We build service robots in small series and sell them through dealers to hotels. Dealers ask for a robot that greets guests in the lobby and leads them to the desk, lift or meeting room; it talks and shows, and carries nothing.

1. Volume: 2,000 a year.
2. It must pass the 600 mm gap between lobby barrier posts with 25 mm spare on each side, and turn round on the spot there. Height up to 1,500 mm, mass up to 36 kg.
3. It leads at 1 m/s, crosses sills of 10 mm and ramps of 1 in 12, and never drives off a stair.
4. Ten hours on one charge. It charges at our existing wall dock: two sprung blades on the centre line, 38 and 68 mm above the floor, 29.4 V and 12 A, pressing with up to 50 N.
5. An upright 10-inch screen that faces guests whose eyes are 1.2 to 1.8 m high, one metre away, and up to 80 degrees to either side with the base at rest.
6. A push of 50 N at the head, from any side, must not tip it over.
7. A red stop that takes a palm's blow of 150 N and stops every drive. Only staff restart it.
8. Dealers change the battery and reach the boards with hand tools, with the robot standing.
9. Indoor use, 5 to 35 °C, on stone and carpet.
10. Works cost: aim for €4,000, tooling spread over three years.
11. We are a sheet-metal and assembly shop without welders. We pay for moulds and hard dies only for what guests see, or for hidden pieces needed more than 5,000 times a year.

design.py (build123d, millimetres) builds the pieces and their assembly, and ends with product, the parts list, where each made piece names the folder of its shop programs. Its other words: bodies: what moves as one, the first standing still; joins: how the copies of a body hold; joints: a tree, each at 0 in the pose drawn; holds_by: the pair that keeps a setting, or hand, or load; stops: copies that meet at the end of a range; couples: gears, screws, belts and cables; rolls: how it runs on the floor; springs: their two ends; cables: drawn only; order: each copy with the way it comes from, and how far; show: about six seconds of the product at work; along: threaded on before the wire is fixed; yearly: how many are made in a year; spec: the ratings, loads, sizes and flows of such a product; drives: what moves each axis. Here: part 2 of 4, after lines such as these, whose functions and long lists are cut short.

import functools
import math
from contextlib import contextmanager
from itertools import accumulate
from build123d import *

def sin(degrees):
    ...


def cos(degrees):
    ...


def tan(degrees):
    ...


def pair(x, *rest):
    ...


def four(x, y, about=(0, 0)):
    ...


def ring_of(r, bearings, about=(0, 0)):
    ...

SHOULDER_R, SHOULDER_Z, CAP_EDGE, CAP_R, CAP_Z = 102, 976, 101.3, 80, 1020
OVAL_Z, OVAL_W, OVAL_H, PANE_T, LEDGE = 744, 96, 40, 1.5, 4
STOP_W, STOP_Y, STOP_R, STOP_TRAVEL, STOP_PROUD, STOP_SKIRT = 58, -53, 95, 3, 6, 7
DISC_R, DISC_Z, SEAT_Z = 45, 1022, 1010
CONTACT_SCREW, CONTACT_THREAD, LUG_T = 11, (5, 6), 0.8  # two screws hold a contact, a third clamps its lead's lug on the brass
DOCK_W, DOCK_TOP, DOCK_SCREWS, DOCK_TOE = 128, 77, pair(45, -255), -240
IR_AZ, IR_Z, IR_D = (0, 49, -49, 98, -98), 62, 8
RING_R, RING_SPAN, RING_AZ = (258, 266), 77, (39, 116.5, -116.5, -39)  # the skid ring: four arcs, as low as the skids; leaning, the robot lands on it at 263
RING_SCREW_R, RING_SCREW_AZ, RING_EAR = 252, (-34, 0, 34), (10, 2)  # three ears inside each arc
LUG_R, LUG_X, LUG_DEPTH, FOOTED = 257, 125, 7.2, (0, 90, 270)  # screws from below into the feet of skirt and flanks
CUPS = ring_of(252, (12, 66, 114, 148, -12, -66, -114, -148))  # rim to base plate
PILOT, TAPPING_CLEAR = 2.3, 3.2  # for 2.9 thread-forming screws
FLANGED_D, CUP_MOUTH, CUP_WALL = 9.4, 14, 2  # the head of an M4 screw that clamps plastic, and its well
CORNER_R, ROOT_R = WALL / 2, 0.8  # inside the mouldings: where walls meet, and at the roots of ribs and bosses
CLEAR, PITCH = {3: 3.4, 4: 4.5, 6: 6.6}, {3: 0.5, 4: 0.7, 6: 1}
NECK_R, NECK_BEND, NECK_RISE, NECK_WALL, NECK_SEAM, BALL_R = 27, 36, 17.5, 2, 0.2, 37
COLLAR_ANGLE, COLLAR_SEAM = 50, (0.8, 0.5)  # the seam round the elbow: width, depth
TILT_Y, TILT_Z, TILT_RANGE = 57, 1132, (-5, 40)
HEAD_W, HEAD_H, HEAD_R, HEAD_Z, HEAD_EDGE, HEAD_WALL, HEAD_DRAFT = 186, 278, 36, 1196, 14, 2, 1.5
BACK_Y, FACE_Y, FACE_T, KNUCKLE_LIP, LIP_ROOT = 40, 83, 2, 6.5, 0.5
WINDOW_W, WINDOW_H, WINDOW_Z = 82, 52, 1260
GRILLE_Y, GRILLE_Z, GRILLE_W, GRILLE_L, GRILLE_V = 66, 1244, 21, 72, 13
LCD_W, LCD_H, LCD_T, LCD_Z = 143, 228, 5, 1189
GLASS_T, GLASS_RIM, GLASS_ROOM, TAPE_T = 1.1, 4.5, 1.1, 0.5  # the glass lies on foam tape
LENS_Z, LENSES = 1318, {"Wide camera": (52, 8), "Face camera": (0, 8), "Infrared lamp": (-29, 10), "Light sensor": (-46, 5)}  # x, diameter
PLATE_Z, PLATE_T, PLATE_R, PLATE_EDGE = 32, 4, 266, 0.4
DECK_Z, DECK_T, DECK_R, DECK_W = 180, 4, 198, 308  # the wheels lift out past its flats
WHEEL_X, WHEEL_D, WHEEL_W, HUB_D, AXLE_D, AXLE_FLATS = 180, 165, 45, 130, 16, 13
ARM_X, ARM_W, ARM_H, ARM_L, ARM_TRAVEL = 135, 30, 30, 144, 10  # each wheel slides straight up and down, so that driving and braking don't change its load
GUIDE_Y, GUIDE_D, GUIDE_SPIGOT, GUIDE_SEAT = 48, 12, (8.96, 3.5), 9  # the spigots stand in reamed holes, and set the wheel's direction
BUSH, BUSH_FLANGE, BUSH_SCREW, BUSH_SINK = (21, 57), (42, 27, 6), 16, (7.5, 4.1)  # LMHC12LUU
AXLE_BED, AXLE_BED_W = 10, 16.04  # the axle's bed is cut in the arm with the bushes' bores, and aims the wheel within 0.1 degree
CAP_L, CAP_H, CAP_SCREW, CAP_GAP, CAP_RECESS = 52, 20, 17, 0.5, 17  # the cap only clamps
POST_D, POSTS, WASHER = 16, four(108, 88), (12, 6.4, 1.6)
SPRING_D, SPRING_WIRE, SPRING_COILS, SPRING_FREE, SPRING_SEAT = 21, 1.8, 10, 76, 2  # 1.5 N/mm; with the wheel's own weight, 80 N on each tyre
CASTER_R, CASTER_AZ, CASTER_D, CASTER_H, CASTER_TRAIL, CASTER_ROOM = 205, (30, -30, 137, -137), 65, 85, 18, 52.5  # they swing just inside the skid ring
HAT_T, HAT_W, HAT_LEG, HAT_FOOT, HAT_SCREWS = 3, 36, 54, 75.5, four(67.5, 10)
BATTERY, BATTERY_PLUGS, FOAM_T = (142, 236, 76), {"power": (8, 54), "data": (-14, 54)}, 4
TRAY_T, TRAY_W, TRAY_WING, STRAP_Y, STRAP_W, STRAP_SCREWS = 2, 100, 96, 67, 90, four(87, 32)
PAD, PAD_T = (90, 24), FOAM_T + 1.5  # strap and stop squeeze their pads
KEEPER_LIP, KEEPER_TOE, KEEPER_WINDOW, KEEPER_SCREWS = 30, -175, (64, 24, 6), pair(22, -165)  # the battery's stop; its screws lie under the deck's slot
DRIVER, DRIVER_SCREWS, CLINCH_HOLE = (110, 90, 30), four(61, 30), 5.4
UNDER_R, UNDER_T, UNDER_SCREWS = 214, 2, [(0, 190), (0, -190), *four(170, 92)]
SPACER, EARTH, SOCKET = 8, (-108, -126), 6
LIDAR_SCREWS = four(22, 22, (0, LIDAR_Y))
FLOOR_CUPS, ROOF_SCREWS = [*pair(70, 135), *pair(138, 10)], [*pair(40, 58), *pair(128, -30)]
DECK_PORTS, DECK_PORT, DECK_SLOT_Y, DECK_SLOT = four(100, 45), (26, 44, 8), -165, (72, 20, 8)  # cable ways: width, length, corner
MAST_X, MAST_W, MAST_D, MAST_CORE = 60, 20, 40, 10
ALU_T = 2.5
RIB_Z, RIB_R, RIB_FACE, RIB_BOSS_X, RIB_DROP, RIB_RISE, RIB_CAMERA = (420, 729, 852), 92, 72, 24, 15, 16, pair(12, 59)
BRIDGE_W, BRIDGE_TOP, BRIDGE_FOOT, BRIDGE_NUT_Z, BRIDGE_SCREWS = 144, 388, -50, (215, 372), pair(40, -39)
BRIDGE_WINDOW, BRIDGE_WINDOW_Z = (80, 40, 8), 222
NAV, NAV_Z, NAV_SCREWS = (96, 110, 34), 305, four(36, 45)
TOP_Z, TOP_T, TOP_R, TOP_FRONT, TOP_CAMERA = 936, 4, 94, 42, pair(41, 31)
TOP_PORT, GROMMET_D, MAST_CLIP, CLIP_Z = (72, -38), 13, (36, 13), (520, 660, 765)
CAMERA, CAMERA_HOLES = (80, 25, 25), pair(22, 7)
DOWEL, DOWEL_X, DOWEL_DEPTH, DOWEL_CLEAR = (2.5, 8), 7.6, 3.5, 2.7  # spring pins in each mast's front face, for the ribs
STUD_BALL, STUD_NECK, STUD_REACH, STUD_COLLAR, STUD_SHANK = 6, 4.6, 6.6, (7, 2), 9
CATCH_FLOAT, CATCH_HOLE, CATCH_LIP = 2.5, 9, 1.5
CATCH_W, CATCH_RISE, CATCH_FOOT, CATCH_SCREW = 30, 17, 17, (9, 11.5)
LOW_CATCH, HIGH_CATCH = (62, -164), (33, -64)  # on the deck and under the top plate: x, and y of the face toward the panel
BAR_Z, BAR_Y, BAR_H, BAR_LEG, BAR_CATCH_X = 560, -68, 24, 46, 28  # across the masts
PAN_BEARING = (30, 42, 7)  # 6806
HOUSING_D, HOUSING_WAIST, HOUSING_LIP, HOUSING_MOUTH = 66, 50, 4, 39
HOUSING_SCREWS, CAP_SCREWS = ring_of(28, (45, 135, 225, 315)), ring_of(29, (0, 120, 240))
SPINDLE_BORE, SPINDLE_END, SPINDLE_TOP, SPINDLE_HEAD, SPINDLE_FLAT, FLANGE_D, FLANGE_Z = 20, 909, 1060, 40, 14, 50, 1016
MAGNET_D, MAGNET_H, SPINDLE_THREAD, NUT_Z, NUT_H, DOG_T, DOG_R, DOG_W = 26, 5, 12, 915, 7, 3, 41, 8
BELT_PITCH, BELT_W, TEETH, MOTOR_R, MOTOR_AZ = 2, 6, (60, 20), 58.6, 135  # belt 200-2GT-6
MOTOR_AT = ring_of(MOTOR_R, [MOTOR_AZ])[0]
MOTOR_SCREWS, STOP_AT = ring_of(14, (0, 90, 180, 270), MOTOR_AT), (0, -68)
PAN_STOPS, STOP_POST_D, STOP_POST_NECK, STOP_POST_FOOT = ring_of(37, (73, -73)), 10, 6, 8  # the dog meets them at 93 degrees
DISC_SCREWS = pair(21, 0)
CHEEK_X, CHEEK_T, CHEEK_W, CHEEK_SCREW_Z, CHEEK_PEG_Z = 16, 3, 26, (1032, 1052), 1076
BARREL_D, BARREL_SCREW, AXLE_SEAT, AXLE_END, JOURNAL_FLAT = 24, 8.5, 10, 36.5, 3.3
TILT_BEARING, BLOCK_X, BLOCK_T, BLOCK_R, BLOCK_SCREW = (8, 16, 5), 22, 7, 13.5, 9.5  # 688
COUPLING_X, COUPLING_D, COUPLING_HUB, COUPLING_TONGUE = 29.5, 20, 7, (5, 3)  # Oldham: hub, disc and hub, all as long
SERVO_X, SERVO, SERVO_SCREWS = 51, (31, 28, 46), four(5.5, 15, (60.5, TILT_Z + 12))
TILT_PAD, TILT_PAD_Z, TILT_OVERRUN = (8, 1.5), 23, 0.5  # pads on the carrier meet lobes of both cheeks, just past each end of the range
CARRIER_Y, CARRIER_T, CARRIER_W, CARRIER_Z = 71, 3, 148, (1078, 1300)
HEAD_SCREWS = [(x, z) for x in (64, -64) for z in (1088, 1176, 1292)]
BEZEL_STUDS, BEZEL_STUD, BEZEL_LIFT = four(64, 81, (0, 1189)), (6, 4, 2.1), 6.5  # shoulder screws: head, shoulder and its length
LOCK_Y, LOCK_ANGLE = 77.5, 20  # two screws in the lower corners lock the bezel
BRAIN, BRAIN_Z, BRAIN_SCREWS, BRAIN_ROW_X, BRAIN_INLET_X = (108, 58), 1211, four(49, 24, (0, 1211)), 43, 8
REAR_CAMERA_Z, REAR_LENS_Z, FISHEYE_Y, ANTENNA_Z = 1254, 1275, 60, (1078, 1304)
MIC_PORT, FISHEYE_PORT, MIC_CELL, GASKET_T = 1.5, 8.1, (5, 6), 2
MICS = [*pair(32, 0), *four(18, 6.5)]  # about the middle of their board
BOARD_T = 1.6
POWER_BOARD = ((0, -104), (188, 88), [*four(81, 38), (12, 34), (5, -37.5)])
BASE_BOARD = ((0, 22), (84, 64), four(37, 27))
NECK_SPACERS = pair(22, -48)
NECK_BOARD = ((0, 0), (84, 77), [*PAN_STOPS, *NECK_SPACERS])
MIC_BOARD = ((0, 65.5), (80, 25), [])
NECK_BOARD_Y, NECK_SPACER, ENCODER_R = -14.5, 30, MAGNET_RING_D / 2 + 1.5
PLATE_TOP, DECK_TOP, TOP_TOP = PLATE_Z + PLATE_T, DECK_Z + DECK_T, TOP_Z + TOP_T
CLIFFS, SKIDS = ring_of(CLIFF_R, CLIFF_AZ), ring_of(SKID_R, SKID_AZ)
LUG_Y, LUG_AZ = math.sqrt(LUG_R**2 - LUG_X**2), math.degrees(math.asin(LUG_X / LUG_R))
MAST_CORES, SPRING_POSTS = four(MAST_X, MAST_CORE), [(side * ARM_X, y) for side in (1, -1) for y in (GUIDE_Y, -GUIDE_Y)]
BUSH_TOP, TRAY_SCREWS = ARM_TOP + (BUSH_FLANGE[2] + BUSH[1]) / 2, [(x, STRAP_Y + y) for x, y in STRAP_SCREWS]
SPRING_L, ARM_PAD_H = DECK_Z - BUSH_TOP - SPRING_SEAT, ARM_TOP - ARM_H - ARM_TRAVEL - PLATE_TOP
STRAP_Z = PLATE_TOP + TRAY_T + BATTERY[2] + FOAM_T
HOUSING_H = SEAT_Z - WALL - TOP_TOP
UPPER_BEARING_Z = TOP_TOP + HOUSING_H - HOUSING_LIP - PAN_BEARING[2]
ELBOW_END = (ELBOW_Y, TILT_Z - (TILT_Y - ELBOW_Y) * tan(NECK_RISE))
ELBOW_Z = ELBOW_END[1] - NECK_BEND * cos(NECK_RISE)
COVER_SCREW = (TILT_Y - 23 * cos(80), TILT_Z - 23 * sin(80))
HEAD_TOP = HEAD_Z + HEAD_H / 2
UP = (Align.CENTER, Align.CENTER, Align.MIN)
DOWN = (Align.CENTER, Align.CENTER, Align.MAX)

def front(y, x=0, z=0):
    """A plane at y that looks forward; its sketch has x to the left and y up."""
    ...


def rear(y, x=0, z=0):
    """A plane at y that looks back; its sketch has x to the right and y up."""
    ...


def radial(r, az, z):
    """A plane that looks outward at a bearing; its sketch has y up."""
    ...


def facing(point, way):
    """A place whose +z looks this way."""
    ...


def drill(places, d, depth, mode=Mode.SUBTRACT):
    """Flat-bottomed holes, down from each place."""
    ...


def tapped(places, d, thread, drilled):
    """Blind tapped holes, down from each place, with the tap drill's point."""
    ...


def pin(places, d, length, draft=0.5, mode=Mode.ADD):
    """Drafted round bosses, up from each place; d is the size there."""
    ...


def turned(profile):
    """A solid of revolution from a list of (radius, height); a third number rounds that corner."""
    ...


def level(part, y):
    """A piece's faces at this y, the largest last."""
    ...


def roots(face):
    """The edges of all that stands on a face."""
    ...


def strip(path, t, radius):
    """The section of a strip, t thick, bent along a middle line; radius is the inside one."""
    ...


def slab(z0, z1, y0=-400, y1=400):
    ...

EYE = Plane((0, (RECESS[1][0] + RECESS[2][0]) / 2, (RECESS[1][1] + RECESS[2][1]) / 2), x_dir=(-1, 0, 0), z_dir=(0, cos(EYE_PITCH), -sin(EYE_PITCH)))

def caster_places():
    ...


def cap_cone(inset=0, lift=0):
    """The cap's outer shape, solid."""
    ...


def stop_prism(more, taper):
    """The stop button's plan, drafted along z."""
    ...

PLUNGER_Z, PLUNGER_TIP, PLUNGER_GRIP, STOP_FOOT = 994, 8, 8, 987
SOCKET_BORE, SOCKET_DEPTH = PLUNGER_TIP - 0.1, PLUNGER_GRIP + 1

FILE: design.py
def button_moulding():
    with BuildPart() as button:
        add(stop_prism(0.2, 0.6) & cap_cone(0, STOP_PROUD))
        with BuildPart(mode=Mode.SUBTRACT) as hollow:
            add(stop_prism(-1.8, 0.6))
            add(cap_cone(2, STOP_PROUD), mode=Mode.INTERSECT)
            roof = [face for face in hollow.faces() if face.normal_at().Z > 0.1]
            fillet([edge for edge in hollow.edges() if sum(edge in face.edges() for face in roof) == 1], 1)
        add([cap_cone(0, -STOP_SKIRT), slab(900, STOP_FOOT)], mode=Mode.SUBTRACT)
        top = CAP_Z + STOP_PROUD
        pin([(*STOP_AT, PLUNGER_Z)], PLUNGER_TIP + 3.6, top - 1 - PLUNGER_Z, 0.6)  # socket for the switch's knurled plunger, and gussets
        with BuildPart():
            with BuildSketch(rear(STOP_AT[1] + 1)):
                Polygon((0, PLUNGER_Z), (STOP_W / 2 - 1.5, top - 6), (STOP_W / 2 - 1.5, top - 1.5), (1.5 - STOP_W / 2, top - 1.5), (1.5 - STOP_W / 2, top - 6), align=None)
            extrude(amount=2)
            with BuildSketch(Plane.XY.offset(top)):
                with Locations(STOP_AT):
                    Rectangle(STOP_W, 1.5)
            extrude(amount=top - PLUNGER_Z, dir=(0, 0, -1), taper=0.55, mode=Mode.INTERSECT)
        pin([(*STOP_AT, PLUNGER_Z)], SOCKET_BORE - 0.2, top - 2 - PLUNGER_Z, -0.6, Mode.SUBTRACT)
    return button.part


def make_stop_button():
    r = SOCKET_BORE / 2
    with BuildPart() as button:
        add(button_moulding())
        with Locations((*STOP_AT, PLUNGER_Z)):  # drilled, for a seat without draft
            add(turned([(0, 0), (r, 0), (r, SOCKET_DEPTH), (0, SOCKET_DEPTH + r * tan(31))]), mode=Mode.SUBTRACT)
    return button.part


def make_neck_disc():
    well, floor = NECK_R - NECK_WALL - 0.4, FLANGE_Z + 2
    with BuildPart() as disc:
        with BuildSketch(Plane.XZ) as section:
            Polygon((0, FLANGE_Z), (well + 2, FLANGE_Z), (well + 2.1, DISC_Z - 2), (DISC_R - 2.1, DISC_Z - 2), (DISC_R - 2, FLANGE_Z), (DISC_R, FLANGE_Z),
                    (DISC_R - 0.1, DISC_Z), (well + 0.1, DISC_Z), (well, floor), (0, floor), align=None)
            fillet(section.vertices().group_by(Axis.Y)[-1].sort_by(Axis.X)[-1], 1.5)
        revolve(axis=Axis.Z)
        with BuildSketch(Plane.XY.offset(FLANGE_Z)):
            Circle(SPINDLE_HEAD / 2 + 0.2)
            Rectangle(2 * CHEEK_X + 0.4, 60, mode=Mode.INTERSECT)
            with Locations(*DISC_SCREWS):
                Circle(CLEAR[3] / 2)
        extrude(amount=2, mode=Mode.SUBTRACT)
    return disc.part


NECK_WAY = Vector(0, cos(NECK_RISE), sin(NECK_RISE))
KNUCKLE = Vector(0, TILT_Y, TILT_Z)


def neck_body(inset=0):
    """The neck's tube, elbow and ball, solid."""
    with BuildPart() as neck:
        with Locations((0, 0, DISC_Z - 10)):
            Cylinder(NECK_R - inset, ELBOW_Z - DISC_Z + 10, rotation=(0, 0, 180), align=UP)
        revolve(neck.faces().sort_by(Axis.Z)[-1], Axis((0, NECK_BEND, ELBOW_Z), (-1, 0, 0)), 90 - NECK_RISE)
        with Locations(Plane((0, *ELBOW_END), x_dir=(-1, 0, 0), z_dir=NECK_WAY)):
            Cylinder(NECK_R - inset, 20, align=UP)
        with Locations(Plane(KNUCKLE, x_dir=(-1, 0, 0), z_dir=NECK_WAY)):
            Sphere(BALL_R - inset)
        fillet(neck.faces().filter_by(GeomType.SPHERE)[0].edges().sort_by(SortBy.LENGTH)[-1], NECK_WALL / 2 + inset)
    return neck.part


def collar_seam():
    wide, deep = COLLAR_SEAM
    with BuildPart() as seam:
        with Locations(facing((0, NECK_BEND * (1 - cos(COLLAR_ANGLE)), ELBOW_Z + NECK_BEND * sin(COLLAR_ANGLE)), (0, sin(COLLAR_ANGLE), cos(COLLAR_ANGLE)))):
            Cylinder(NECK_R + 1, wide)
            Cylinder(NECK_R - deep, wide, mode=Mode.SUBTRACT)
    return seam.part


def cover_well():
    """The screw's well in a neck cover, where the head hides it."""
    place = facing((CHEEK_X + CHEEK_T + 2, *COVER_SCREW), (1, 0, 0))
    with BuildPart() as well:
        pin([place], 6.2, 14, 1)
        drill([place], CLEAR[3], 2, Mode.ADD)
    return well.part


@functools.cache
def make_right_neck_cover():
    cheek = CHEEK_X + CHEEK_T
    with BuildPart() as cover:
        add(neck_body())
        with BuildPart(mode=Mode.SUBTRACT):
            add(neck_body(NECK_WALL))
            pin([facing((cheek, *COVER_SCREW), (1, 0, 0))], 9, 14, 1, Mode.SUBTRACT)
            pin([facing((CHEEK_X + 0.5, 0, CHEEK_PEG_Z), (1, 0, 0))], 3.2, 12, 1, Mode.SUBTRACT)  # peg into the cheek
        split(bisect_by=Plane.YZ.offset(NECK_SEAM / 2))
        ball = cover.faces().filter_by(GeomType.SPHERE).sort_by(SortBy.AREA)[0]
        fillet([edge for cone in cover.faces().filter_by(GeomType.CONE) for edge in cone.edges() if edge in ball.edges()], ROOT_R)
        add(slab(900, DISC_Z + 0.2), mode=Mode.SUBTRACT)
        with Locations(Plane(KNUCKLE - NECK_WAY * 2, x_dir=(1, 0, 0), z_dir=NECK_WAY)):  # the ball is open toward the screen
            Box(100, 100, 60, align=UP, mode=Mode.SUBTRACT)
        drill([facing(KNUCKLE + Vector(50, 0, 0), (1, 0, 0))], 2 * BLOCK_R + 3, 50)
        add([cover_well(), collar_seam()], mode=Mode.SUBTRACT)
    return cover.part


def make_left_neck_cover():
    with BuildPart() as cover:
        add(mirror(make_right_neck_cover(), Plane.YZ, mode=Mode.PRIVATE))
    return cover.part


def head_body(inset=0):
    with BuildPart() as head:
        with BuildSketch(rear(FACE_Y, 0, HEAD_Z)):
            RectangleRounded(HEAD_W - 2 * inset, HEAD_H - 2 * inset, HEAD_R - inset)
        extrude(amount=FACE_Y - BACK_Y - inset, taper=HEAD_DRAFT)
        fillet(head.faces().sort_by(Axis.Y)[0].edges(), HEAD_EDGE - inset)
    return head.part


def head_side(side, y=GRILLE_Y, z=GRILLE_Z):
    """A plane on the head's side that looks outward; its sketch has y up."""
    x = HEAD_W / 2 - (FACE_Y - y) * tan(HEAD_DRAFT)
    return Plane((side * x, y, z), x_dir=(sin(HEAD_DRAFT), side * cos(HEAD_DRAFT), 0), z_dir=(side * cos(HEAD_DRAFT), -sin(HEAD_DRAFT), 0))


def head_roof(x, y):
    """A plane on the head's top."""
    return Plane((x, y, HEAD_TOP - (FACE_Y - y) * tan(HEAD_DRAFT)), x_dir=(1, 0, 0), z_dir=(0, -sin(HEAD_DRAFT), cos(HEAD_DRAFT)))


MIC_PLANE = head_roof(*MIC_BOARD[0]).offset(-HEAD_WALL * cos(HEAD_DRAFT) - GASKET_T)  # the top of the microphone board


def mic_ports():
    return [head_roof(x, MIC_BOARD[0][1] + y) for x, y in MICS]


def lock_screws():
    """Planes on the shell's lower corners that look outward."""
    r = HEAD_R - (FACE_Y - LOCK_Y) * tan(HEAD_DRAFT)
    return [Plane((side * (HEAD_W / 2 - HEAD_R + r * sin(LOCK_ANGLE)), LOCK_Y, HEAD_Z - HEAD_H / 2 + HEAD_R - r * cos(LOCK_ANGLE)), x_dir=(cos(LOCK_ANGLE), 0, side * sin(LOCK_ANGLE)),
                  z_dir=(side * sin(LOCK_ANGLE) * cos(HEAD_DRAFT), -sin(HEAD_DRAFT), -cos(LOCK_ANGLE) * cos(HEAD_DRAFT))) for side in (1, -1)]


def grille(side):
    """Nested slots, bridged by two chevrons, as blades along x."""
    with BuildPart() as blades:
        with BuildSketch(radial(HEAD_W / 2 - 3, 90 * side, GRILLE_Z)):
            with Locations((side * GRILLE_Y, 0)):
                for k, width in enumerate((GRILLE_W, GRILLE_W - 3, GRILLE_W - 6.5, GRILLE_W - 9.5, GRILLE_W - 13, GRILLE_W - 16, GRILLE_W - 19.5)):
                    SlotCenterToCenter(GRILLE_L - GRILLE_W, width, rotation=90, mode=Mode.SUBTRACT if k % 2 else Mode.ADD)
                for way in (1, -1):
                    add(strip([(-12, way * (GRILLE_V + 12)), (0, way * GRILLE_V), (12, way * (GRILLE_V + 12))], 2, 0.5), mode=Mode.SUBTRACT)
        extrude(amount=4)
    return blades.part


def head_openings():
    """The rear window's seat and the knuckle's hole."""
    with BuildPart() as openings:
        with BuildSketch(rear(BACK_Y + PANE_T, 0, WINDOW_Z)):
            RectangleRounded(WINDOW_W + 0.4, WINDOW_H + 0.4, 5.2)
        extrude(amount=PANE_T + 1)
        with BuildSketch(rear(BACK_Y + PANE_T + HEAD_WALL, 0, WINDOW_Z)):
            RectangleRounded(WINDOW_W - LEDGE, WINDOW_H - 2 * LEDGE, 3)
        extrude(amount=HEAD_WALL)
        pin([rear(BACK_Y + KNUCKLE_LIP, 0, TILT_Z)], 2 * BALL_R + 2, KNUCKLE_LIP + 1, 1)
    return openings.part


def shell_moulding():
    posts = [rear(CARRIER_Y, x, z) for x, z in HEAD_SCREWS]
    with BuildPart() as shell:
        add(head_body())
        with BuildPart(mode=Mode.SUBTRACT):
            add(head_body(HEAD_WALL))
            with BuildSketch(rear(BACK_Y + PANE_T + HEAD_WALL, 0, WINDOW_Z)):
                RectangleRounded(WINDOW_W + 4, WINDOW_H + 4, 7)
            extrude(amount=HEAD_WALL, mode=Mode.SUBTRACT)
            pin([rear(BACK_Y + KNUCKLE_LIP, 0, TILT_Z)], 2 * BALL_R + 5.6, KNUCKLE_LIP - 1, 1, Mode.SUBTRACT)
            pin(posts, 5.8, CARRIER_Y - BACK_Y - 1, 0.6, Mode.SUBTRACT)
        fillet(roots(level(shell, BACK_Y + HEAD_WALL)[-1]), ROOT_R)
        chamfer(roots(level(shell, FACE_Y)[-1]), LIP_ROOT)  # it leads the bezel's lip in, and clears its root
        pin(posts, PILOT + 0.2, 22, -0.5, Mode.SUBTRACT)
        add([*head_openings().solids(), *grille(1).solids(), *grille(-1).solids()], mode=Mode.SUBTRACT)
    return shell.part


def make_head_shell():
    with BuildPart() as shell:
        add(shell_moulding())
        drill(lock_screws(), TAPPING_CLEAR, HEAD_WALL + 0.5)
        drill(mic_ports(), MIC_PORT, HEAD_WALL + 0.5)  # microphone ports and fisheye
        drill([head_roof(0, FISHEYE_Y)], FISHEYE_PORT, HEAD_WALL + 0.5)
    return shell.part


def make_rear_window():
    with BuildPart() as window:
        with BuildSketch():
            RectangleRounded(WINDOW_W, WINDOW_H, 5)
        extrude(amount=PANE_T)
    return window.part


BEZEL_FLOOR, BEZEL_FRONT = CARRIER_Y + CARRIER_T, FACE_Y + FACE_T
GLASS_Y, GLASS_W, GLASS_H = BEZEL_FRONT - GLASS_T, LCD_W + 2 * GLASS_RIM, LCD_H + 2 * GLASS_RIM
LEDGE_Y = GLASS_Y - TAPE_T


def screen_well(more=0):
    """The room of the screen and its glass, or, with more, that room and its wall."""
    with BuildPart() as well:
        with BuildSketch(front(BEZEL_FLOOR + 2 - more, 0, LCD_Z)):
            RectangleRounded(LCD_W + 1 + 2 * more, LCD_H + 1 + 2 * more, 1 + more)
        extrude(amount=LEDGE_Y - BEZEL_FLOOR - 2 + more, taper=-1)
        with BuildSketch(front(LEDGE_Y - more, 0, LCD_Z)):
            RectangleRounded(GLASS_W + 2 * (GLASS_ROOM + more), GLASS_H + 2 * (GLASS_ROOM + more), 3 + GLASS_ROOM + more)
        extrude(amount=BEZEL_FRONT - LEDGE_Y + more)
    return well.part


def make_glass_tape():
    """Foam tape, sticky on both sides, between the glass and its ledge"""
    with BuildPart() as tape:
        with BuildSketch():
            RectangleRounded(GLASS_W, GLASS_H, 3)
            RectangleRounded(LCD_W + 2, LCD_H + 2, 1.5, mode=Mode.SUBTRACT)
        extrude(amount=TAPE_T)
    return tape.part


LOCK_LUG = (5.6, 6.5)


def bezel_moulding():
    head, shoulder, _ = BEZEL_STUD
    with BuildPart() as bezel:
        with BuildSketch(front(FACE_Y, 0, HEAD_Z)):
            RectangleRounded(HEAD_W - 1, HEAD_H - 1, HEAD_R - 0.5)
        extrude(amount=FACE_T)
        fillet(bezel.faces().sort_by(Axis.Y)[-1].edges(), 1.2)
        with BuildSketch(rear(FACE_Y, 0, HEAD_Z)):  # a lip inside the shell, open at the top so that the bezel can be lifted
            for inset, mode in ((HEAD_WALL + 0.3, Mode.ADD), (HEAD_WALL + 1.5, Mode.SUBTRACT)):
                RectangleRounded(HEAD_W - 2 * inset, HEAD_H - 2 * inset, HEAD_R - inset, mode=mode)
            with Locations((0, HEAD_H / 2)):
                Rectangle(HEAD_W, 2 * (HEAD_R + BEZEL_LIFT), mode=Mode.SUBTRACT)
        extrude(amount=2.5)
        add(screen_well(2))
        add(screen_well(), mode=Mode.SUBTRACT)
        fillet(roots(level(bezel, FACE_Y)[-1]), LIP_ROOT)
        fillet(roots(level(bezel, LEDGE_Y - 2)[-1]), ROOT_R)
        fillet([edge for y in (LEDGE_Y, BEZEL_FLOOR + 2) for edge in level(bezel, y)[-1].outer_wire().edges()], ROOT_R)
        with BuildPart():  # lugs for the lock screws
            for side, screw in zip((1, -1), lock_screws()):
                middle = screw.offset(-HEAD_WALL - LOCK_LUG[1] / 2 + 0.2).origin
                with BuildSketch(rear(FACE_Y, middle.X, middle.Z)):
                    Rectangle(LOCK_LUG[0], LOCK_LUG[1] + 0.4, rotation=side * LOCK_ANGLE)
                extrude(amount=FACE_Y - LOCK_Y + 3, taper=0.6)
            add(head_body(HEAD_WALL + 0.02), mode=Mode.INTERSECT)
        with BuildSketch(front(BEZEL_FLOOR)):  # four tabs with keyholes, behind the screen
            with Locations((0, LCD_Z)):
                RectangleRounded(LCD_W - 4, LCD_H - 4, 2)
            with Locations(*[(x * 1.1, z - BEZEL_LIFT / 2) for x, z in BEZEL_STUDS]):
                RectangleRounded(26, BEZEL_LIFT + 13, 3, mode=Mode.SUBTRACT)
            with Locations(*[(x, z - BEZEL_LIFT / 2) for x, z in BEZEL_STUDS]):
                SlotCenterToCenter(BEZEL_LIFT + 0.6, shoulder + 0.3, rotation=90)
            with Locations(*[(x, z - BEZEL_LIFT) for x, z in BEZEL_STUDS]):
                Circle(head / 2 + 0.3)
        extrude(amount=2, mode=Mode.SUBTRACT)
        for x, d in LENSES.values():
            drill([front(BEZEL_FRONT, x, LENS_Z)], d + 0.1, FACE_T)
    return bezel.part


def make_head_bezel():
    with BuildPart() as bezel:
        add(bezel_moulding())
        drill([screw.offset(1 - HEAD_WALL) for screw in lock_screws()], PILOT, LOCK_LUG[1] + 2)
    return bezel.part


def mic_outline():
    """Board and gasket, notched for the fisheye."""
    with BuildSketch() as outline:
        RectangleRounded(*MIC_BOARD[1], 3)
        with Locations((0, FISHEYE_Y - MIC_BOARD[0][1] - 3)):
            RectangleRounded(14, 20, 1, mode=Mode.SUBTRACT)
    return outline.sketch


def make_microphone_gasket():
    """Closed-cell foam, sticky on both sides: each microphone has a cell of its own under its port"""
    with BuildPart() as gasket:
        with BuildSketch():
            add(mic_outline())
            with Locations(*MICS):
                RectangleRounded(*MIC_CELL, 0.5, mode=Mode.SUBTRACT)
        extrude(amount=GASKET_T)
    return gasket.part


# ---------------------------------------------------------------- Chassis


def holes(places, d):
    """Round holes in the sketch at hand."""
    with Locations(*places):
        Circle(d / 2, mode=Mode.SUBTRACT)


def hat_screws():
    return [(place * Pos(*screw)).position for place in caster_places() for screw in HAT_SCREWS]


def ring_screws():
    return [place for az in RING_AZ for place in ring_of(RING_SCREW_R, [az + step for step in RING_SCREW_AZ])]


def lug_bearings():
    return [az + side * LUG_AZ for az in FOOTED for side in (1, -1)]


def plate_blank():
    with BuildPart() as plate:
        with BuildSketch():
            Circle(PLATE_R)
            with Locations(*[Rot(0, 0, -az) * Pos(0, LUG_R + 5) for az in lug_bearings()]):  # for the driver
                SlotCenterToCenter(11, 9, rotation=90, mode=Mode.SUBTRACT)
            with Locations((0, -PLATE_R)):  # for the lower contact
                RectangleRounded(54, 36, 5, mode=Mode.SUBTRACT)
            with Locations(*pair(WHEEL_X, 0)):
                RectangleRounded(WHEEL_W + 8, 156, 6, mode=Mode.SUBTRACT)
            holes(caster_places(), 2 * CASTER_ROOM)
            RectangleRounded(TRAY_W - 20, 190, 12, mode=Mode.SUBTRACT)  # lightened under the battery's tray
            holes(POSTS, CLEAR[6])
            holes(SPRING_POSTS, GUIDE_SEAT)
            holes(CLIFFS, IR_D)
            holes(TRAY_SCREWS, CLEAR[4])
            holes([*hat_screws(), *CUPS, *SKIDS, *DOCK_SCREWS, *KEEPER_SCREWS], 4)
            holes(ring_screws() + UNDER_SCREWS, 3)
        extrude(amount=PLATE_T)
    return plate.part


def open_edges(plate):
    """What a hand meets under the robot: the plate's outline, its large openings, and the cliff sensors' holes."""
    under = plate.faces().sort_by(Axis.Z)[0]
    inner = under.inner_wires()
    return under.outer_wire(), [wire for wire in inner if wire.length > 100], [inner.sort_by_distance((x, y, 0))[0] for x, y in CLIFFS]


def make_base_plate():
    with BuildPart() as plate:
        add(plate_blank())
        outline, openings, ports = open_edges(plate.part)
        chamfer([edge for wire in (outline, *openings, *ports) for edge in wire.edges()], PLATE_EDGE)
    return plate.part


def hat(leg, foot, height, t, width):
    """A top-hat section across x, standing on z = 0; leg is the middle of its uprights."""
    with BuildSketch(Plane.XZ) as section:
        add(strip([(-foot, t / 2), (-leg, t / 2), (-leg, height + t / 2), (leg, height + t / 2), (leg, t / 2), (foot, t / 2)], t, t))
    extrude(section.sketch, amount=width / 2, both=True)


def make_caster_bracket():
    height = CASTER_H - PLATE_TOP
    with BuildPart() as bracket:
        hat(HAT_LEG, HAT_FOOT, height, HAT_T, HAT_W)
        drill([(0, 0, height + HAT_T)], 10.5, HAT_T)
        drill([(x, y, HAT_T) for x, y in HAT_SCREWS], CLEAR[4], HAT_T)
    return bracket.part


def make_battery_tray():
    """Open at the back, where the battery slides in."""
    end = BATTERY[1] / 2
    with BuildPart() as tray:
        with BuildSketch(Plane.YZ):
            add(strip([(4 - end, TRAY_T / 2), (end + TRAY_T / 2, TRAY_T / 2), (end + TRAY_T / 2, 18)], TRAY_T, TRAY_T))
        extrude(amount=TRAY_W / 2, both=True)
        with BuildSketch():
            with Locations((0, STRAP_Y)):
                RectangleRounded(2 * TRAY_WING, STRAP_W - 6, 5)
            holes(TRAY_SCREWS, CLEAR[4])
        extrude(amount=TRAY_T)
    return tray.part


def make_battery_strap():
    height = STRAP_Z - PLATE_TOP - TRAY_T
    with BuildPart() as strap:
        hat(BATTERY[0] / 2 + 1 + TRAY_T / 2, TRAY_WING, height, TRAY_T, STRAP_W)
        drill([(x, y, TRAY_T) for x, y in STRAP_SCREWS], CLINCH_HOLE, TRAY_T)
        drill([(x, y, height + TRAY_T) for x, y in DRIVER_SCREWS], CLINCH_HOLE, TRAY_T)
    return strap.part


def make_battery_stop():
    """It stands behind the battery, and reaches over its rear edge."""
    end, half = -BATTERY[1] / 2, TRAY_T / 2
    with BuildPart() as stop:
        with BuildSketch(Plane.YZ):
            add(strip([(KEEPER_TOE, PLATE_TOP + half), (end - half, PLATE_TOP + half), (end - half, STRAP_Z + half), (end + KEEPER_LIP, STRAP_Z + half)], TRAY_T, TRAY_T))
        extrude(amount=TRAY_W / 2, both=True)
        with BuildSketch(rear(end, 0, PLATE_TOP + TRAY_T + BATTERY_PLUGS["power"][1])):
            RectangleRounded(*KEEPER_WINDOW)
        extrude(amount=TRAY_T, mode=Mode.SUBTRACT)
        drill([(x, y, PLATE_TOP + TRAY_T) for x, y in KEEPER_SCREWS], CLEAR[4], TRAY_T)
    return stop.part


def make_battery_pad():
    with BuildPart() as pad:
        with BuildSketch():
            RectangleRounded(*PAD, 5)
        extrude(amount=PAD_T)
    return pad.part


BUSH_THREAD, CAP_THREAD, BUSH_LEAD = (8, 10.5), (17, 20), 0.5


def bush_screws():
    return [(0, side * GUIDE_Y + y) for side in (1, -1) for y in (BUSH_SCREW, -BUSH_SCREW)]


def make_arm():
    """The slide that carries a wheel; its top lies on z = 0."""
    with BuildPart() as arm:
        Box(ARM_W, ARM_L, ARM_H, align=DOWN)
        drill([(0, y, 0) for y in (GUIDE_Y, -GUIDE_Y)], BUSH[0], ARM_H)
        chamfer(arm.edges().filter_by(GeomType.CIRCLE).group_by(Axis.Z)[-1], BUSH_LEAD)
        Box(ARM_W, AXLE_BED_W, AXLE_BED, align=DOWN, mode=Mode.SUBTRACT)
        chamfer([e for e in arm.edges().filter_by(Axis.X).group_by(Axis.Z)[-1] if abs(e.center().Y) < AXLE_D], BUSH_LEAD)
        tapped([(0, y, 0) for y in (CAP_SCREW, -CAP_SCREW)], 6, *CAP_THREAD)
        tapped(bush_screws(), 4, *BUSH_THREAD)
    return arm.part


def make_axle_cap():
    with BuildPart() as cap:
        Box(ARM_W, CAP_L, CAP_H, align=UP)
        Box(ARM_W, CAP_RECESS, AXLE_FLATS - AXLE_BED - CAP_GAP, align=UP, mode=Mode.SUBTRACT)
        drill([(0, y, CAP_H) for y in (CAP_SCREW, -CAP_SCREW)], CLEAR[6], CAP_H)
    return cap.part


POST_L, POST_THREAD = DECK_Z - PLATE_TOP, (16, 20)


def post_threads(foot=0):
    tapped([facing((0, 0, POST_L), (0, 0, 1)), facing((0, 0, foot), (0, 0, -1))], 6, *POST_THREAD)


def make_post():
    with BuildPart() as post:
        Cylinder(POST_D / 2, POST_L, align=UP)
        chamfer(post.edges().filter_by(GeomType.CIRCLE), 0.5)
        post_threads()
    return post.part


def make_spring_post():
    """Hardened shafting, on which a ball bush runs."""
    spigot, deep = GUIDE_SPIGOT
    with BuildPart() as post:
        Cylinder(GUIDE_D / 2, POST_L, align=UP)
        Cylinder(spigot / 2, deep, align=DOWN)
        rims = post.edges().filter_by(GeomType.CIRCLE).sort_by(Axis.Z)
        chamfer([rims[0], rims[-1]], 0.5)
        post_threads(-deep)
    return post.part


SLEEVE_L, SLEEVE_BORE, SLEEVE_WALL = DECK_Z - BUSH_TOP - ARM_TRAVEL, GUIDE_D + 0.5, 1.5


def make_spring_guide():
    """It seats and guides a spring, and meets the deck at the end of the wheel's rise."""
    tip, draft = SLEEVE_BORE / 2, SLEEVE_L * tan(0.55)
    with BuildPart() as guide:
        add(turned([(tip + draft, 0), (BUSH[0] / 2, 0), (BUSH[0] / 2, SPRING_SEAT), (tip + draft + SLEEVE_WALL, SPRING_SEAT), (tip + SLEEVE_WALL, SLEEVE_L), (tip, SLEEVE_L)]))
    return guide.part


def make_spring():
    """The room of its coils"""
    with BuildPart() as spring:
        Cylinder(SPRING_D / 2, SPRING_L, align=UP)
        Cylinder(SPRING_D / 2 - SPRING_WIRE, SPRING_L, align=UP, mode=Mode.SUBTRACT)
    return spring.part


def board_screws(board):
    (x0, y0), _, screws = board
    return [(x0 + x, y0 + y) for x, y in screws]


def make_deck():
    with BuildPart() as deck:
        with BuildSketch():
            Circle(DECK_R)
            Rectangle(DECK_W, 2 * DECK_R + 2, mode=Mode.INTERSECT)
            with Locations(*DECK_PORTS):
                RectangleRounded(*DECK_PORT, mode=Mode.SUBTRACT)
            with Locations((0, DECK_SLOT_Y)):
                RectangleRounded(*DECK_SLOT, mode=Mode.SUBTRACT)
            holes(POSTS + SPRING_POSTS + MAST_CORES, CLEAR[6])
            holes(LIDAR_SCREWS, CLEAR[4])
            holes([*BRIDGE_SCREWS, *FLOOR_CUPS, *catch_screws(*LOW_CATCH), EARTH], 4)
            holes(board_screws(POWER_BOARD) + board_screws(BASE_BOARD), 3)
        extrude(amount=DECK_T)
    return deck.part


# ---------------------------------------------------------------- Mast

MAST_L, MAST_THREAD = TOP_Z - DECK_TOP, 16
T_SLOT = [(3.1, 0), (3.1, -1.8), (5.5, -1.8), (5.5, -3.4), (2.9, -6), (-2.9, -6), (-5.5, -3.4), (-5.5, -1.8), (-3.1, -1.8), (-3.1, 0)]  # 6 mm slot of the 20 series

def mast_section():
    with BuildSketch() as section:
        RectangleRounded(MAST_W, MAST_D, 1)
        sides = [Pos(side * MAST_W / 2, y) * Rot(0, 0, -90 * side) for side in (1, -1) for y in (MAST_CORE, -MAST_CORE)]
        with Locations(Pos(0, MAST_D / 2), Pos(0, -MAST_D / 2) * Rot(0, 0, 180), *sides):
            Polygon(*T_SLOT[::-1], align=None, mode=Mode.SUBTRACT)
        Polygon((8.2, -2.7), (8.2, 2.7), (5.6, 2.7), (2.3, 6), (-2.3, 6), (-5.6, 2.7), (-8.2, 2.7), (-8.2, -2.7), (-5.6, -2.7), (-2.3, -6), (2.3, -6), (5.6, -2.7), align=None, mode=Mode.SUBTRACT)
        holes([(0, MAST_CORE), (0, -MAST_CORE)], 5)
    return section.sketch


def make_mast():
    with BuildPart() as mast:
        extrude(mast_section(), amount=MAST_L)
        drill([facing((0, y, z), (0, 0, way)) for y in (MAST_CORE, -MAST_CORE) for z, way in ((0, -1), (MAST_L, 1))], 6, MAST_THREAD)
        with Locations(*[front(MAST_D / 2, DOWEL_X, z + RIB_RISE - DECK_TOP) for z in RIB_Z]):
            r = DOWEL[0] / 2
            add(turned([(0, 0), (r, 0), (r, -DOWEL_DEPTH), (0, -DOWEL_DEPTH - r * tan(31))]), mode=Mode.SUBTRACT)
    return mast.part


def make_bridge():
    """It ties the masts to the deck behind the scanner, and carries the computer."""
    y = -MAST_D / 2
    with BuildPart() as bridge:
        with BuildSketch(Plane.YZ):
            add(strip([(BRIDGE_FOOT, DECK_TOP + ALU_T / 2), (y - ALU_T / 2, DECK_TOP + ALU_T / 2), (y - ALU_T / 2, BRIDGE_TOP)], ALU_T, ALU_T))
        extrude(amount=BRIDGE_W / 2, both=True)
        drill([(x, y, DECK_TOP + ALU_T) for x, y in BRIDGE_SCREWS], CLEAR[4], ALU_T)
        with BuildSketch(rear(y)):
            with Locations(*[(x, z) for x in (MAST_X, -MAST_X) for z in BRIDGE_NUT_Z]):
                Circle(CLEAR[4] / 2)
            with Locations(*[(x, NAV_Z + z) for x, z in NAV_SCREWS]):
                Circle(CLEAR[3] / 2)
            with Locations((0, BRIDGE_WINDOW_Z)):
                RectangleRounded(*BRIDGE_WINDOW)
        extrude(amount=ALU_T, mode=Mode.SUBTRACT)
    return bridge.part


def make_cover_rib():
    """Its plate lies on z = 0: one flange rises on the masts, the other hangs behind the front covers' bosses."""
    back, half = MAST_D / 2, ALU_T / 2
    with BuildPart() as rib:
        with BuildSketch(Plane.YZ):
            add(strip([(back + half, RIB_RISE + 10), (back + half, half), (RIB_FACE - half, half), (RIB_FACE - half, -RIB_DROP - 9)], ALU_T, ALU_T))
        extrude(amount=RIB_R, both=True)
        with BuildSketch(Plane.XY.offset(-40)):
            Circle(RIB_R)
            with Locations((0, 46)):
                Rectangle(200, 36, mode=Mode.INTERSECT)
            with Locations((0, back + 4)):
                Rectangle(BRIDGE_W, 12)
            with Locations((0, RIB_FACE - 4)):
                Rectangle(76, 12)
        extrude(amount=80, mode=Mode.INTERSECT)
        with BuildSketch():
            with Locations((0, 41)):
                SlotOverall(80, 16)
            with Locations(*RIB_CAMERA):
                Circle(CLEAR[3] / 2)
        extrude(amount=ALU_T, mode=Mode.SUBTRACT)
        drill([front(back + ALU_T, x, RIB_RISE) for x in (MAST_X, -MAST_X)], CLEAR[4], ALU_T)
        drill([front(back + ALU_T, x + DOWEL_X, RIB_RISE) for x in (MAST_X, -MAST_X)], DOWEL_CLEAR, ALU_T)
        drill([front(RIB_FACE, x, -RIB_DROP) for x in (RIB_BOSS_X, -RIB_BOSS_X)], TAPPING_CLEAR, ALU_T)
    return rib.part


def catch_slot(d):
    SlotCenterToCenter(2 * CATCH_FLOAT, d, rotation=90)


def catch_screws(x, y):
    return [(side * x + dx, y - CATCH_SCREW[1]) for side in (1, -1) for dx in (CATCH_SCREW[0], -CATCH_SCREW[0])]


def make_catch_angle():
    """Its upright's rear face lies on y = 0."""
    half = ALU_T / 2
    with BuildPart() as angle:
        with BuildSketch(Plane.YZ):
            add(strip([(-CATCH_FOOT, half), (half, half), (half, CATCH_RISE + 11)], ALU_T, ALU_T))
        extrude(amount=CATCH_W / 2, both=True)
        with BuildSketch(front(0, 0, CATCH_RISE)):
            catch_slot(CATCH_HOLE)
        extrude(amount=ALU_T, mode=Mode.SUBTRACT)
        drill(pair(CATCH_SCREW[0], -CATCH_SCREW[1], ALU_T), CLEAR[4], ALU_T)
    return angle.part


BAR_RISE = -BAR_Y - MAST_D / 2 - ALU_T


def make_catch_bar():
    with BuildPart() as bar:
        hat(BAR_LEG, MAST_X + MAST_W / 2, BAR_RISE, ALU_T, BAR_H)
        with BuildSketch(Plane.XY.offset(BAR_RISE)):
            with Locations(*pair(BAR_CATCH_X, 0)):
                catch_slot(CATCH_HOLE)
        extrude(amount=ALU_T, mode=Mode.SUBTRACT)
        drill(pair(MAST_X, 0, ALU_T), CLEAR[4], ALU_T)
    return bar.part


def make_top_plate():
    with BuildPart() as plate:
        with BuildSketch() as outline:
            Circle(TOP_R)
            with Locations((0, TOP_FRONT + 50)):
                Rectangle(200, 100, mode=Mode.SUBTRACT)
            fillet([v for v in outline.vertices() if v.Y > 1], 6)
            holes([(0, 0)], HOUSING_MOUTH)
            holes([STOP_AT], 22.3)  # 22 mm panel hole
            holes([TOP_PORT], GROMMET_D)
            holes(MAST_CORES, CLEAR[6])
            holes(HOUSING_SCREWS + PAN_STOPS, CLEAR[4])
            holes(catch_screws(*HIGH_CATCH) + TOP_CAMERA, 4)
            holes(NECK_SPACERS, 3)
            with Locations(MOTOR_AT):  # slots to tension the belt
                SlotCenterToCenter(2, 12.5, rotation=90 - MOTOR_AZ, mode=Mode.SUBTRACT)
            with Locations(*MOTOR_SCREWS):
                SlotCenterToCenter(2, CLEAR[3], rotation=90 - MOTOR_AZ, mode=Mode.SUBTRACT)
        extrude(amount=TOP_T)
    return plate.part


EYE_CAMERA = EYE.offset(-2.5)
EYE_BACK = EYE_CAMERA.offset(-CAMERA[2])


def make_camera_bracket():
    t = TRAY_T
    middle, up = EYE_BACK.offset(-t / 2).origin, EYE.y_dir
    knee = middle - up * ((middle.Z - TOP_TOP - t / 2) / up.Z)
    tip = middle + up * 14
    with BuildPart() as bracket:
        with BuildSketch(Plane.YZ):
            add(strip([(22, knee.Z), (knee.Y, knee.Z), (tip.Y, tip.Z)], t, t))
        extrude(amount=48, both=True)
        drill([(0, 0, TOP_TOP + t)], HOUSING_D + 3, t)
        drill([(x, y, TOP_TOP + t) for x, y in TOP_CAMERA], CLEAR[4], t)
        drill([EYE_BACK.location * Pos(x, y) for x, y in CAMERA_HOLES], CLEAR[3], t)
    return bracket.part


# ---------------------------------------------------------------- Pan and tilt drives

HOUSING_RIMS, HOUSING_THREADS = (14, 12), {4: (8.5, 10.5), 3: (6.5, 8.5)}


def make_pan_housing():
    """Both bearings and their spacers slide into its H7 bore from below; the top plate clamps the outer rings."""
    outer, waist, seat, mouth = HOUSING_D / 2, HOUSING_WAIST / 2, PAN_BEARING[1] / 2, HOUSING_MOUTH / 2
    low, high, lip = HOUSING_RIMS[0], HOUSING_H - HOUSING_RIMS[1], HOUSING_H - HOUSING_LIP
    with BuildPart() as housing:
        with BuildSketch(Plane.XZ):
            Polygon((seat + 0.5, 0), (outer, 0), (outer, low), (waist, low), (waist, high), (outer, high), (outer, HOUSING_H), (mouth, HOUSING_H),
                    (mouth, lip), (seat, lip), (seat, 0.5), align=None)
        revolve(axis=Axis.Z)
        tapped([facing((x, y, 0), (0, 0, -1)) for x, y in HOUSING_SCREWS], 4, *HOUSING_THREADS[4])
        tapped([facing((x, y, HOUSING_H), (0, 0, 1)) for x, y in CAP_SCREWS], 3, *HOUSING_THREADS[3])
    return housing.part


SPACER_L, SPACER_D = UPPER_BEARING_Z - TOP_TOP - PAN_BEARING[2], PAN_BEARING[1] - 0.2
INNER_SPACER = (33.5, PAN_BEARING[0] + 0.2)


def make_bearing_spacer():
    with BuildPart() as spacer:
        Cylinder(SPACER_D / 2, SPACER_L, align=UP)
        Cylinder(HOUSING_MOUTH / 2, SPACER_L, align=UP, mode=Mode.SUBTRACT)
    return spacer.part


def make_inner_spacer():
    """As long as the outer one: the locknut clamps both inner rings through it, and not through the balls."""
    with BuildPart() as spacer:
        Cylinder(INNER_SPACER[0] / 2, SPACER_L, align=UP)
        Cylinder(INNER_SPACER[1] / 2, SPACER_L, align=UP, mode=Mode.SUBTRACT)
    return spacer.part


STOP_POST_THREAD = (5.5, 7)


def make_stop_post():
    """It stops the dog on a rubber sleeve, and its tip carries the neck board."""
    with BuildPart() as post:
        Cylinder(STOP_POST_D / 2, STOP_POST_FOOT, align=UP)
        Cylinder(STOP_POST_NECK / 2, NECK_SPACER, align=UP)
        tapped([facing((0, 0, 0), (0, 0, -1))], 4, *STOP_POST_THREAD)
        tapped([facing((0, 0, NECK_SPACER), (0, 0, 1))], 3, *STOP_POST_THREAD)
    return post.part


def spindle_profile():
    """(radius, height) from the lower end up: magnet seat, M30 x 1.5 for the KM6 nut, bearing seats, shoulder, flange and head."""
    seat, shoulder, thread = PAN_BEARING[0] / 2, UPPER_BEARING_Z + PAN_BEARING[2], SPINDLE_END + MAGNET_H
    return [(MAGNET_D / 2, SPINDLE_END), (MAGNET_D / 2, thread), (seat - 1, thread), (seat, thread + 1), (seat, shoulder), (16.5, shoulder), (16.5, FLANGE_Z - 7),
            (FLANGE_D / 2, FLANGE_Z - 7), (FLANGE_D / 2, FLANGE_Z), (SPINDLE_HEAD / 2, FLANGE_Z), (SPINDLE_HEAD / 2, SPINDLE_TOP - 1), (SPINDLE_HEAD / 2 - 1, SPINDLE_TOP)]


def make_spindle():
    with BuildPart() as spindle:
        with BuildSketch(Plane.XZ):
            bore = SPINDLE_BORE / 2  # chamfered for the cables
            Polygon((bore, SPINDLE_END + 1), (bore + 1, SPINDLE_END), *spindle_profile(), (bore + 1, SPINDLE_TOP), (bore, SPINDLE_TOP - 1), align=None)
        revolve(axis=Axis.Z)
        with Locations(*pair(CHEEK_X + 5, 0, FLANGE_Z)):  # flats for the cheeks
            Box(10, 50, 50, align=UP, mode=Mode.SUBTRACT)
        with Locations((SPINDLE_FLAT + 5, 0, TOP_Z)):  # flat for pulley and dog
            Box(10, 50, 50, align=DOWN, mode=Mode.SUBTRACT)
        drill([facing((CHEEK_X, 0, z), (1, 0, 0)) for z in CHEEK_SCREW_Z], 4, 2 * CHEEK_X)
        drill([(x, y, FLANGE_Z) for x, y in DISC_SCREWS], 3, 7)
    return spindle.part


def keyed_bore(play):
    with BuildSketch() as bore:
        Circle(PAN_BEARING[0] / 2 + play)
        with Locations((SPINDLE_FLAT + play + 5, 0)):
            Rectangle(10, 30, mode=Mode.SUBTRACT)
    return bore.sketch


def make_stop_dog():
    with BuildPart() as dog:
        with BuildSketch() as outline:
            Circle(22)
            with Locations((0, -DOG_R / 2)):
                RectangleRounded(DOG_W, DOG_R, 1.5)
            fillet([v for v in outline.vertices() if abs(math.hypot(v.X, v.Y) - 22) < 0.01 and v.Y < -1], 3)
            add(keyed_bore(0.1), mode=Mode.SUBTRACT)
        extrude(amount=DOG_T)
    return dog.part


def barrel_screws():
    return [(TILT_Y, TILT_Z + z) for z in (BARREL_SCREW, -BARREL_SCREW)]


def make_cheek():
    """Flat, with the robot's y and z as its x and y."""
    with BuildPart() as cheek:
        with BuildSketch() as outline:
            add(strip([(0, DISC_Z + 2), (0, TILT_Z - TILT_Y * tan(NECK_RISE)), (TILT_Y, TILT_Z)], CHEEK_W, NECK_BEND - CHEEK_W / 2))
            with Locations((TILT_Y, TILT_Z)):
                Circle(CHEEK_W / 2)
            SlotArc(Edge.make_line((TILT_Y - 3, TILT_Z - 8), COVER_SCREW), 11)
            for end, way in zip(TILT_RANGE, (-1, 1)):  # the stop lobes
                with Locations(Pos(TILT_Y, TILT_Z) * Rot(0, 0, end + way * TILT_OVERRUN) * Pos(CARRIER_Y - TILT_Y - TILT_PAD[1], 0)):
                    RectangleRounded(12, TILT_PAD_Z + 3.5, 2.5, align=(Align.MAX, Align.MIN if way > 0 else Align.MAX))
            holes([(TILT_Y, TILT_Z)], AXLE_SEAT)
            holes(barrel_screws(), CLEAR[3])
            holes([(0, z) for z in CHEEK_SCREW_Z], CLEAR[4])
            holes([(0, CHEEK_PEG_Z)], 3.6)
            holes([COVER_SCREW], 3)
        extrude(amount=CHEEK_T)
    return cheek.part


AXLE_LEFT, BARREL_THREAD = BLOCK_X + TILT_BEARING[2] + 1, (6.5, 8.5)


def axle_profile(end):
    """(radius, place along the axle) from the barrel's face to one end."""
    seat, journal = AXLE_SEAT / 2 - 0.015, TILT_BEARING[0] / 2
    return [(BARREL_D / 2, CHEEK_X), (seat, CHEEK_X), (seat, BLOCK_X), (journal, BLOCK_X), (journal, end - 0.5), (journal - 0.5, end)]


def make_tilt_axle():
    """Along z, with the servo's end up; the flat looks toward +y."""
    with BuildPart() as axle:
        with BuildSketch(Plane.XZ):
            Polygon((0, -AXLE_LEFT), *[(r, -z) for r, z in axle_profile(AXLE_LEFT)[::-1]], *axle_profile(AXLE_END), (0, AXLE_END), align=None)
        revolve(axis=Axis.Z)
        with Locations((0, JOURNAL_FLAT + 2, COUPLING_X)):
            Box(10, 4, 10, align=UP, mode=Mode.SUBTRACT)
        tapped([facing((x, 0, way * CHEEK_X), (0, 0, way)) for x in (BARREL_SCREW, -BARREL_SCREW) for way in (1, -1)], 3, *BARREL_THREAD)
    return axle.part


BLOCK_FOOT, BLOCK_THREAD, BLOCK_HOLE, BLOCK_SEAT = CARRIER_Y - TILT_Y, (6.8, 8), 13, TILT_BEARING[1] - 0.01  # M7


def make_bearing_block():
    """Its seat opens toward z = 0; the foot looks toward +y."""
    with BuildPart() as block:
        with BuildSketch():
            Circle(BLOCK_R)
            with Locations((0, BLOCK_FOOT / 2)):
                Rectangle(2 * BLOCK_R, BLOCK_FOOT)
        extrude(amount=-BLOCK_T)
        drill([(0, 0, 0)], BLOCK_SEAT, TILT_BEARING[2])
        drill([(0, 0, 0)], BLOCK_HOLE, BLOCK_T)
        chamfer([e for e in block.edges().filter_by(GeomType.CIRCLE).group_by(Axis.Z)[-1] if e.radius < BLOCK_R - 1], 0.3)
        tapped([front(BLOCK_FOOT, x, -BLOCK_T / 2) for x in (BLOCK_SCREW, -BLOCK_SCREW)], 3, *BLOCK_THREAD)
    return block.part


def block_screws():
    return four(BLOCK_X + BLOCK_T / 2, BLOCK_SCREW, (0, TILT_Z))


def rear_camera_screws():
    return [(x, REAR_CAMERA_Z + z) for x, z in CAMERA_HOLES]


def make_head_carrier():
    """It carries the tilt drive and spreads the computer's heat; every socket is reached through it from the front."""
    low, high = CARRIER_Z
    inlets = BRAIN_Z - BRAIN[1] / 2
    with BuildPart() as carrier:
        with BuildSketch(rear(CARRIER_Y + CARRIER_T)):
            with Locations((0, (low + high) / 2)):
                RectangleRounded(CARRIER_W, high - low, 5)
            with Locations((0, high)):  # for the bezel's leads
                RectangleRounded(CARRIER_W - 36, 26, 5, mode=Mode.SUBTRACT)
            with Locations((0, TILT_Z + 6)):  # for the neck's
                RectangleRounded(24, 76, 5, mode=Mode.SUBTRACT)
            with Locations((0, inlets - 8)):
                RectangleRounded(44, 24, 5, mode=Mode.SUBTRACT)
            with Locations(*pair(BRAIN_ROW_X + 6, BRAIN_Z)):
                RectangleRounded(30, 37, 4, mode=Mode.SUBTRACT)
            holes([*block_screws(), *SERVO_SCREWS, *rear_camera_screws(), *HEAD_SCREWS], CLEAR[3])
            holes(BRAIN_SCREWS + BEZEL_STUDS, 3)
        extrude(amount=CARRIER_T)
    return carrier.part


# ---------------------------------------------------------------- Circuit boards


def bare_board(board, y=0):
    _, size, screws = board
    with BuildSketch() as outline:
        with Locations((0, y)):
            RectangleRounded(*size, 3)
        holes(screws, 3.2)
    extrude(outline.sketch, amount=BOARD_T)


def make_power_board():
    with BuildPart() as board:
        bare_board(POWER_BOARD)
    return board.part


def make_base_board():
    with BuildPart() as board:
        bare_board(BASE_BOARD)
    return board.part


def make_neck_board():
    with BuildPart() as board:
        bare_board(NECK_BOARD, NECK_BOARD_Y)
        drill([(0, 0, BOARD_T)], SPINDLE_BORE, BOARD_T)
    return board.part


def make_microphone_board():
    with BuildPart() as board:
        extrude(mic_outline(), amount=BOARD_T)
    return board.part


# ---------------------------------------------------------------- Bought parts, simply drawn

# Screws that clamp metal to metal, and the locknut, go in with medium thread locker. It would crack the covers: screws that clamp plastic have a nylon patch,
# and are tightened to 0.5 N m (M4, under a flange: 14 MPa) or 0.15 N m (M3: 16 MPa).
SCREWS = {  # standard, thread, length
    "Cap screw M4x8": ("ISO4762", 4, 8), "Cap screw M6x35": ("ISO4762", 6, 35),
    "Button screw M4x6": ("ISO7380", 4, 6), "Button screw M4x8": ("ISO7380", 4, 8), "Button screw M4x10": ("ISO7380", 4, 10),
    "Button screw M6x16": ("ISO7380", 6, 16),
    "Pan screw M3x5": ("ISO7045", 3, 5), "Pan screw M3x6": ("ISO7045", 3, 6), "Pan screw M3x8": ("ISO7045", 3, 8),
    "Tapping screw 2.9x9.5": ("TAPPING", 2.9, 9.5), "Tapping screw 2.9x13": ("TAPPING", 2.9, 13), "Set screw M3x4": ("ISO4026", 3, 4),
}


def make_screw(name):
    standard, d, length = SCREWS[name]
    across, high, key = {"ISO4762": (1.5 * d + 1, d, d - 1), "ISO7380": (1.9 * d, 0.55 * d, d / 2 + 0.5), "ISO7045": (5.6, 2.4, 0), "TAPPING": (5.5, 2.4, 0), "ISO4026": (d, 0, 1.5)}[standard]
    with BuildPart() as screw:
        point = (0.4 * d, 0.8 * d) if standard == "TAPPING" else (0.12 * d, 0.12 * d)
        add(turned([(0, 0), (0, -length), (d / 2 - point[0], -length), (d / 2, point[1] - length), (d / 2, 0)]))
        if high:
            Cylinder(across / 2, high, align=UP)
            fillet(screw.edges().sort_by(Axis.Z)[-1], 0.4 if standard == "ISO4762" else 0.6 * high)
        with BuildSketch(Plane.XY.offset(high)):
            if key:
                RegularPolygon(key / 2, 6, major_radius=False)
            else:
                Rectangle(2.6, 0.7)
                Rectangle(0.7, 2.6)
        extrude(amount=-0.55 * (high or 2), mode=Mode.SUBTRACT)
    return screw.part


def make_flanged_screw():
    with BuildPart() as screw:
        add(make_screw("Button screw M4x8"))
        Cylinder(FLANGED_D / 2, 0.8, align=UP)
    return screw.part


def make_ring(outside, bore, high):
    with BuildPart() as ring:
        Cylinder(outside / 2, high, align=UP)
        Cylinder(bore / 2, high, align=UP, mode=Mode.SUBTRACT)
    return ring.part


def make_nut(flats, bore, high):
    with BuildPart() as nut:
        with BuildSketch():
            RegularPolygon(flats / 2, 6, major_radius=False)
            Circle(bore / 2, mode=Mode.SUBTRACT)
        extrude(amount=high)
    return nut.part


def make_caster_nut():
    with BuildPart() as nut:
        add(make_nut(16, 10, 8.4))
        with Locations((0, 0, 8.4)):
            add(make_ring(14, 10, 3))
    return nut.part


def make_clinch_nut():
    with BuildPart() as nut:
        Cylinder(7.9 / 2, 2, align=UP)
        Cylinder(CLINCH_HOLE / 2, 0.9, align=DOWN)
        drill([(0, 0, 2)], 4, 3)
    return nut.part


def make_spacer(length):
    """Male-female hexagon spacer, M3."""
    with BuildPart() as spacer:
        with BuildSketch():
            RegularPolygon(2.75, 6, major_radius=False)
        extrude(amount=length)
        Cylinder(1.5, 4, align=DOWN)
        drill([(0, 0, length)], 3, 6)
    return spacer.part


def make_slot_nut():
    """A sprung ball presses on the slot's floor, and keeps it where it is put."""
    with BuildPart() as nut:
        with BuildSketch(Plane.XZ):
            Polygon((2.9, -0.6), (-2.9, -0.6), (-2.9, -1.8), (-5, -1.8), (-5, -3.4), (-3.2, -5.2), (3.2, -5.2), (5, -3.4), (5, -1.8), (2.9, -1.8), align=None)
        extrude(amount=7, both=True)
        with Locations((0, -4.6, -4.5)):
            Sphere(1.5)
        drill([(0, 0, 0)], 4, 6)
    return nut.part


def make_bush():
    """The underside of its flange lies on z = 0."""
    long, wide, thick = BUSH_FLANGE
    with BuildPart() as bush:
        with BuildSketch():
            Circle(long / 2)
            Rectangle(wide, long, mode=Mode.INTERSECT)
            holes([(0, BUSH_SCREW), (0, -BUSH_SCREW)], CLEAR[4])
        extrude(amount=thick)
        drill([(0, y, thick) for y in (BUSH_SCREW, -BUSH_SCREW)], *BUSH_SINK)
        with Locations((0, 0, thick / 2)):
            Cylinder(BUSH[0] / 2 - 0.015, BUSH[1])
            Cylinder(GUIDE_D / 2 + 0.02, BUSH[1], mode=Mode.SUBTRACT)
    return bush.part


def make_grommet():
    r = GROMMET_D / 2
    with BuildPart() as grommet:
        add(turned([(4, -2), (r, -2), (r + 0.8, 0), (r, 0), (r, TOP_T), (r + 1.5, TOP_T), (r + 1.5, TOP_T + 1.5), (4, TOP_T + 1.5)]))
    return grommet.part


def make_catch_grommet():
    """In a plate that lies under z = 0."""
    with BuildPart() as grommet:
        for d, z, high, mode in ((CATCH_HOLE + 3, 0, CATCH_LIP, Mode.ADD), (CATCH_HOLE, -ALU_T, ALU_T, Mode.ADD), (CATCH_HOLE + 1.6, -ALU_T - 1, 1, Mode.ADD),
                                 (STUD_NECK + 0.1, -ALU_T - 1, ALU_T + 1 + CATCH_LIP, Mode.SUBTRACT)):
            with BuildSketch(Plane.XY.offset(z)):
                catch_slot(d)
            extrude(amount=high, mode=mode)
    return grommet.part


def make_ball_stud():
    with BuildPart() as stud:
        add(turned([(0, 0), (0, -STUD_SHANK), (0.3, -STUD_SHANK), (1.45, 2.3 - STUD_SHANK), (1.45, 0)]))
        add(make_nut(STUD_COLLAR[0], 1, STUD_COLLAR[1]))
        Cylinder(STUD_NECK / 2, STUD_COLLAR[1] + STUD_REACH, align=UP)
        with Locations((0, 0, STUD_COLLAR[1] + STUD_REACH + 0.3)):
            Sphere(STUD_BALL / 2)
    return stud.part


def make_spring_pin():
    d, length = DOWEL
    with BuildPart() as spring_pin:
        add(turned([(d / 2 - 0.5, 0), (d / 2 - 0.2, 0), (d / 2, 0.5), (d / 2, length - 0.5), (d / 2 - 0.2, length), (d / 2 - 0.5, length)]))
        Box(d, 0.3, length, align=(Align.MIN, Align.CENTER, Align.MIN), mode=Mode.SUBTRACT)
    return spring_pin.part


def make_edging(opening, t):
    """Rubber edging round a cable way in a plate that lies on z = 0."""
    with BuildPart() as edging:
        for more, z, high in ((0, 0, t), (2, t, 1.2), (0.8, -1.2, 1.2), (-1, -2, t + 4)):
            with BuildSketch(Plane.XY.offset(z)):
                RectangleRounded(opening[0] + 2 * more, opening[1] + 2 * more, opening[2] + more)
            extrude(amount=high, mode=Mode.SUBTRACT if more < 0 else Mode.ADD)
    return edging.part


def lug_barrel(d):
    """Where the lead ends in a ring lug."""
    return Pos(d + 2.2, 0, LUG_T)
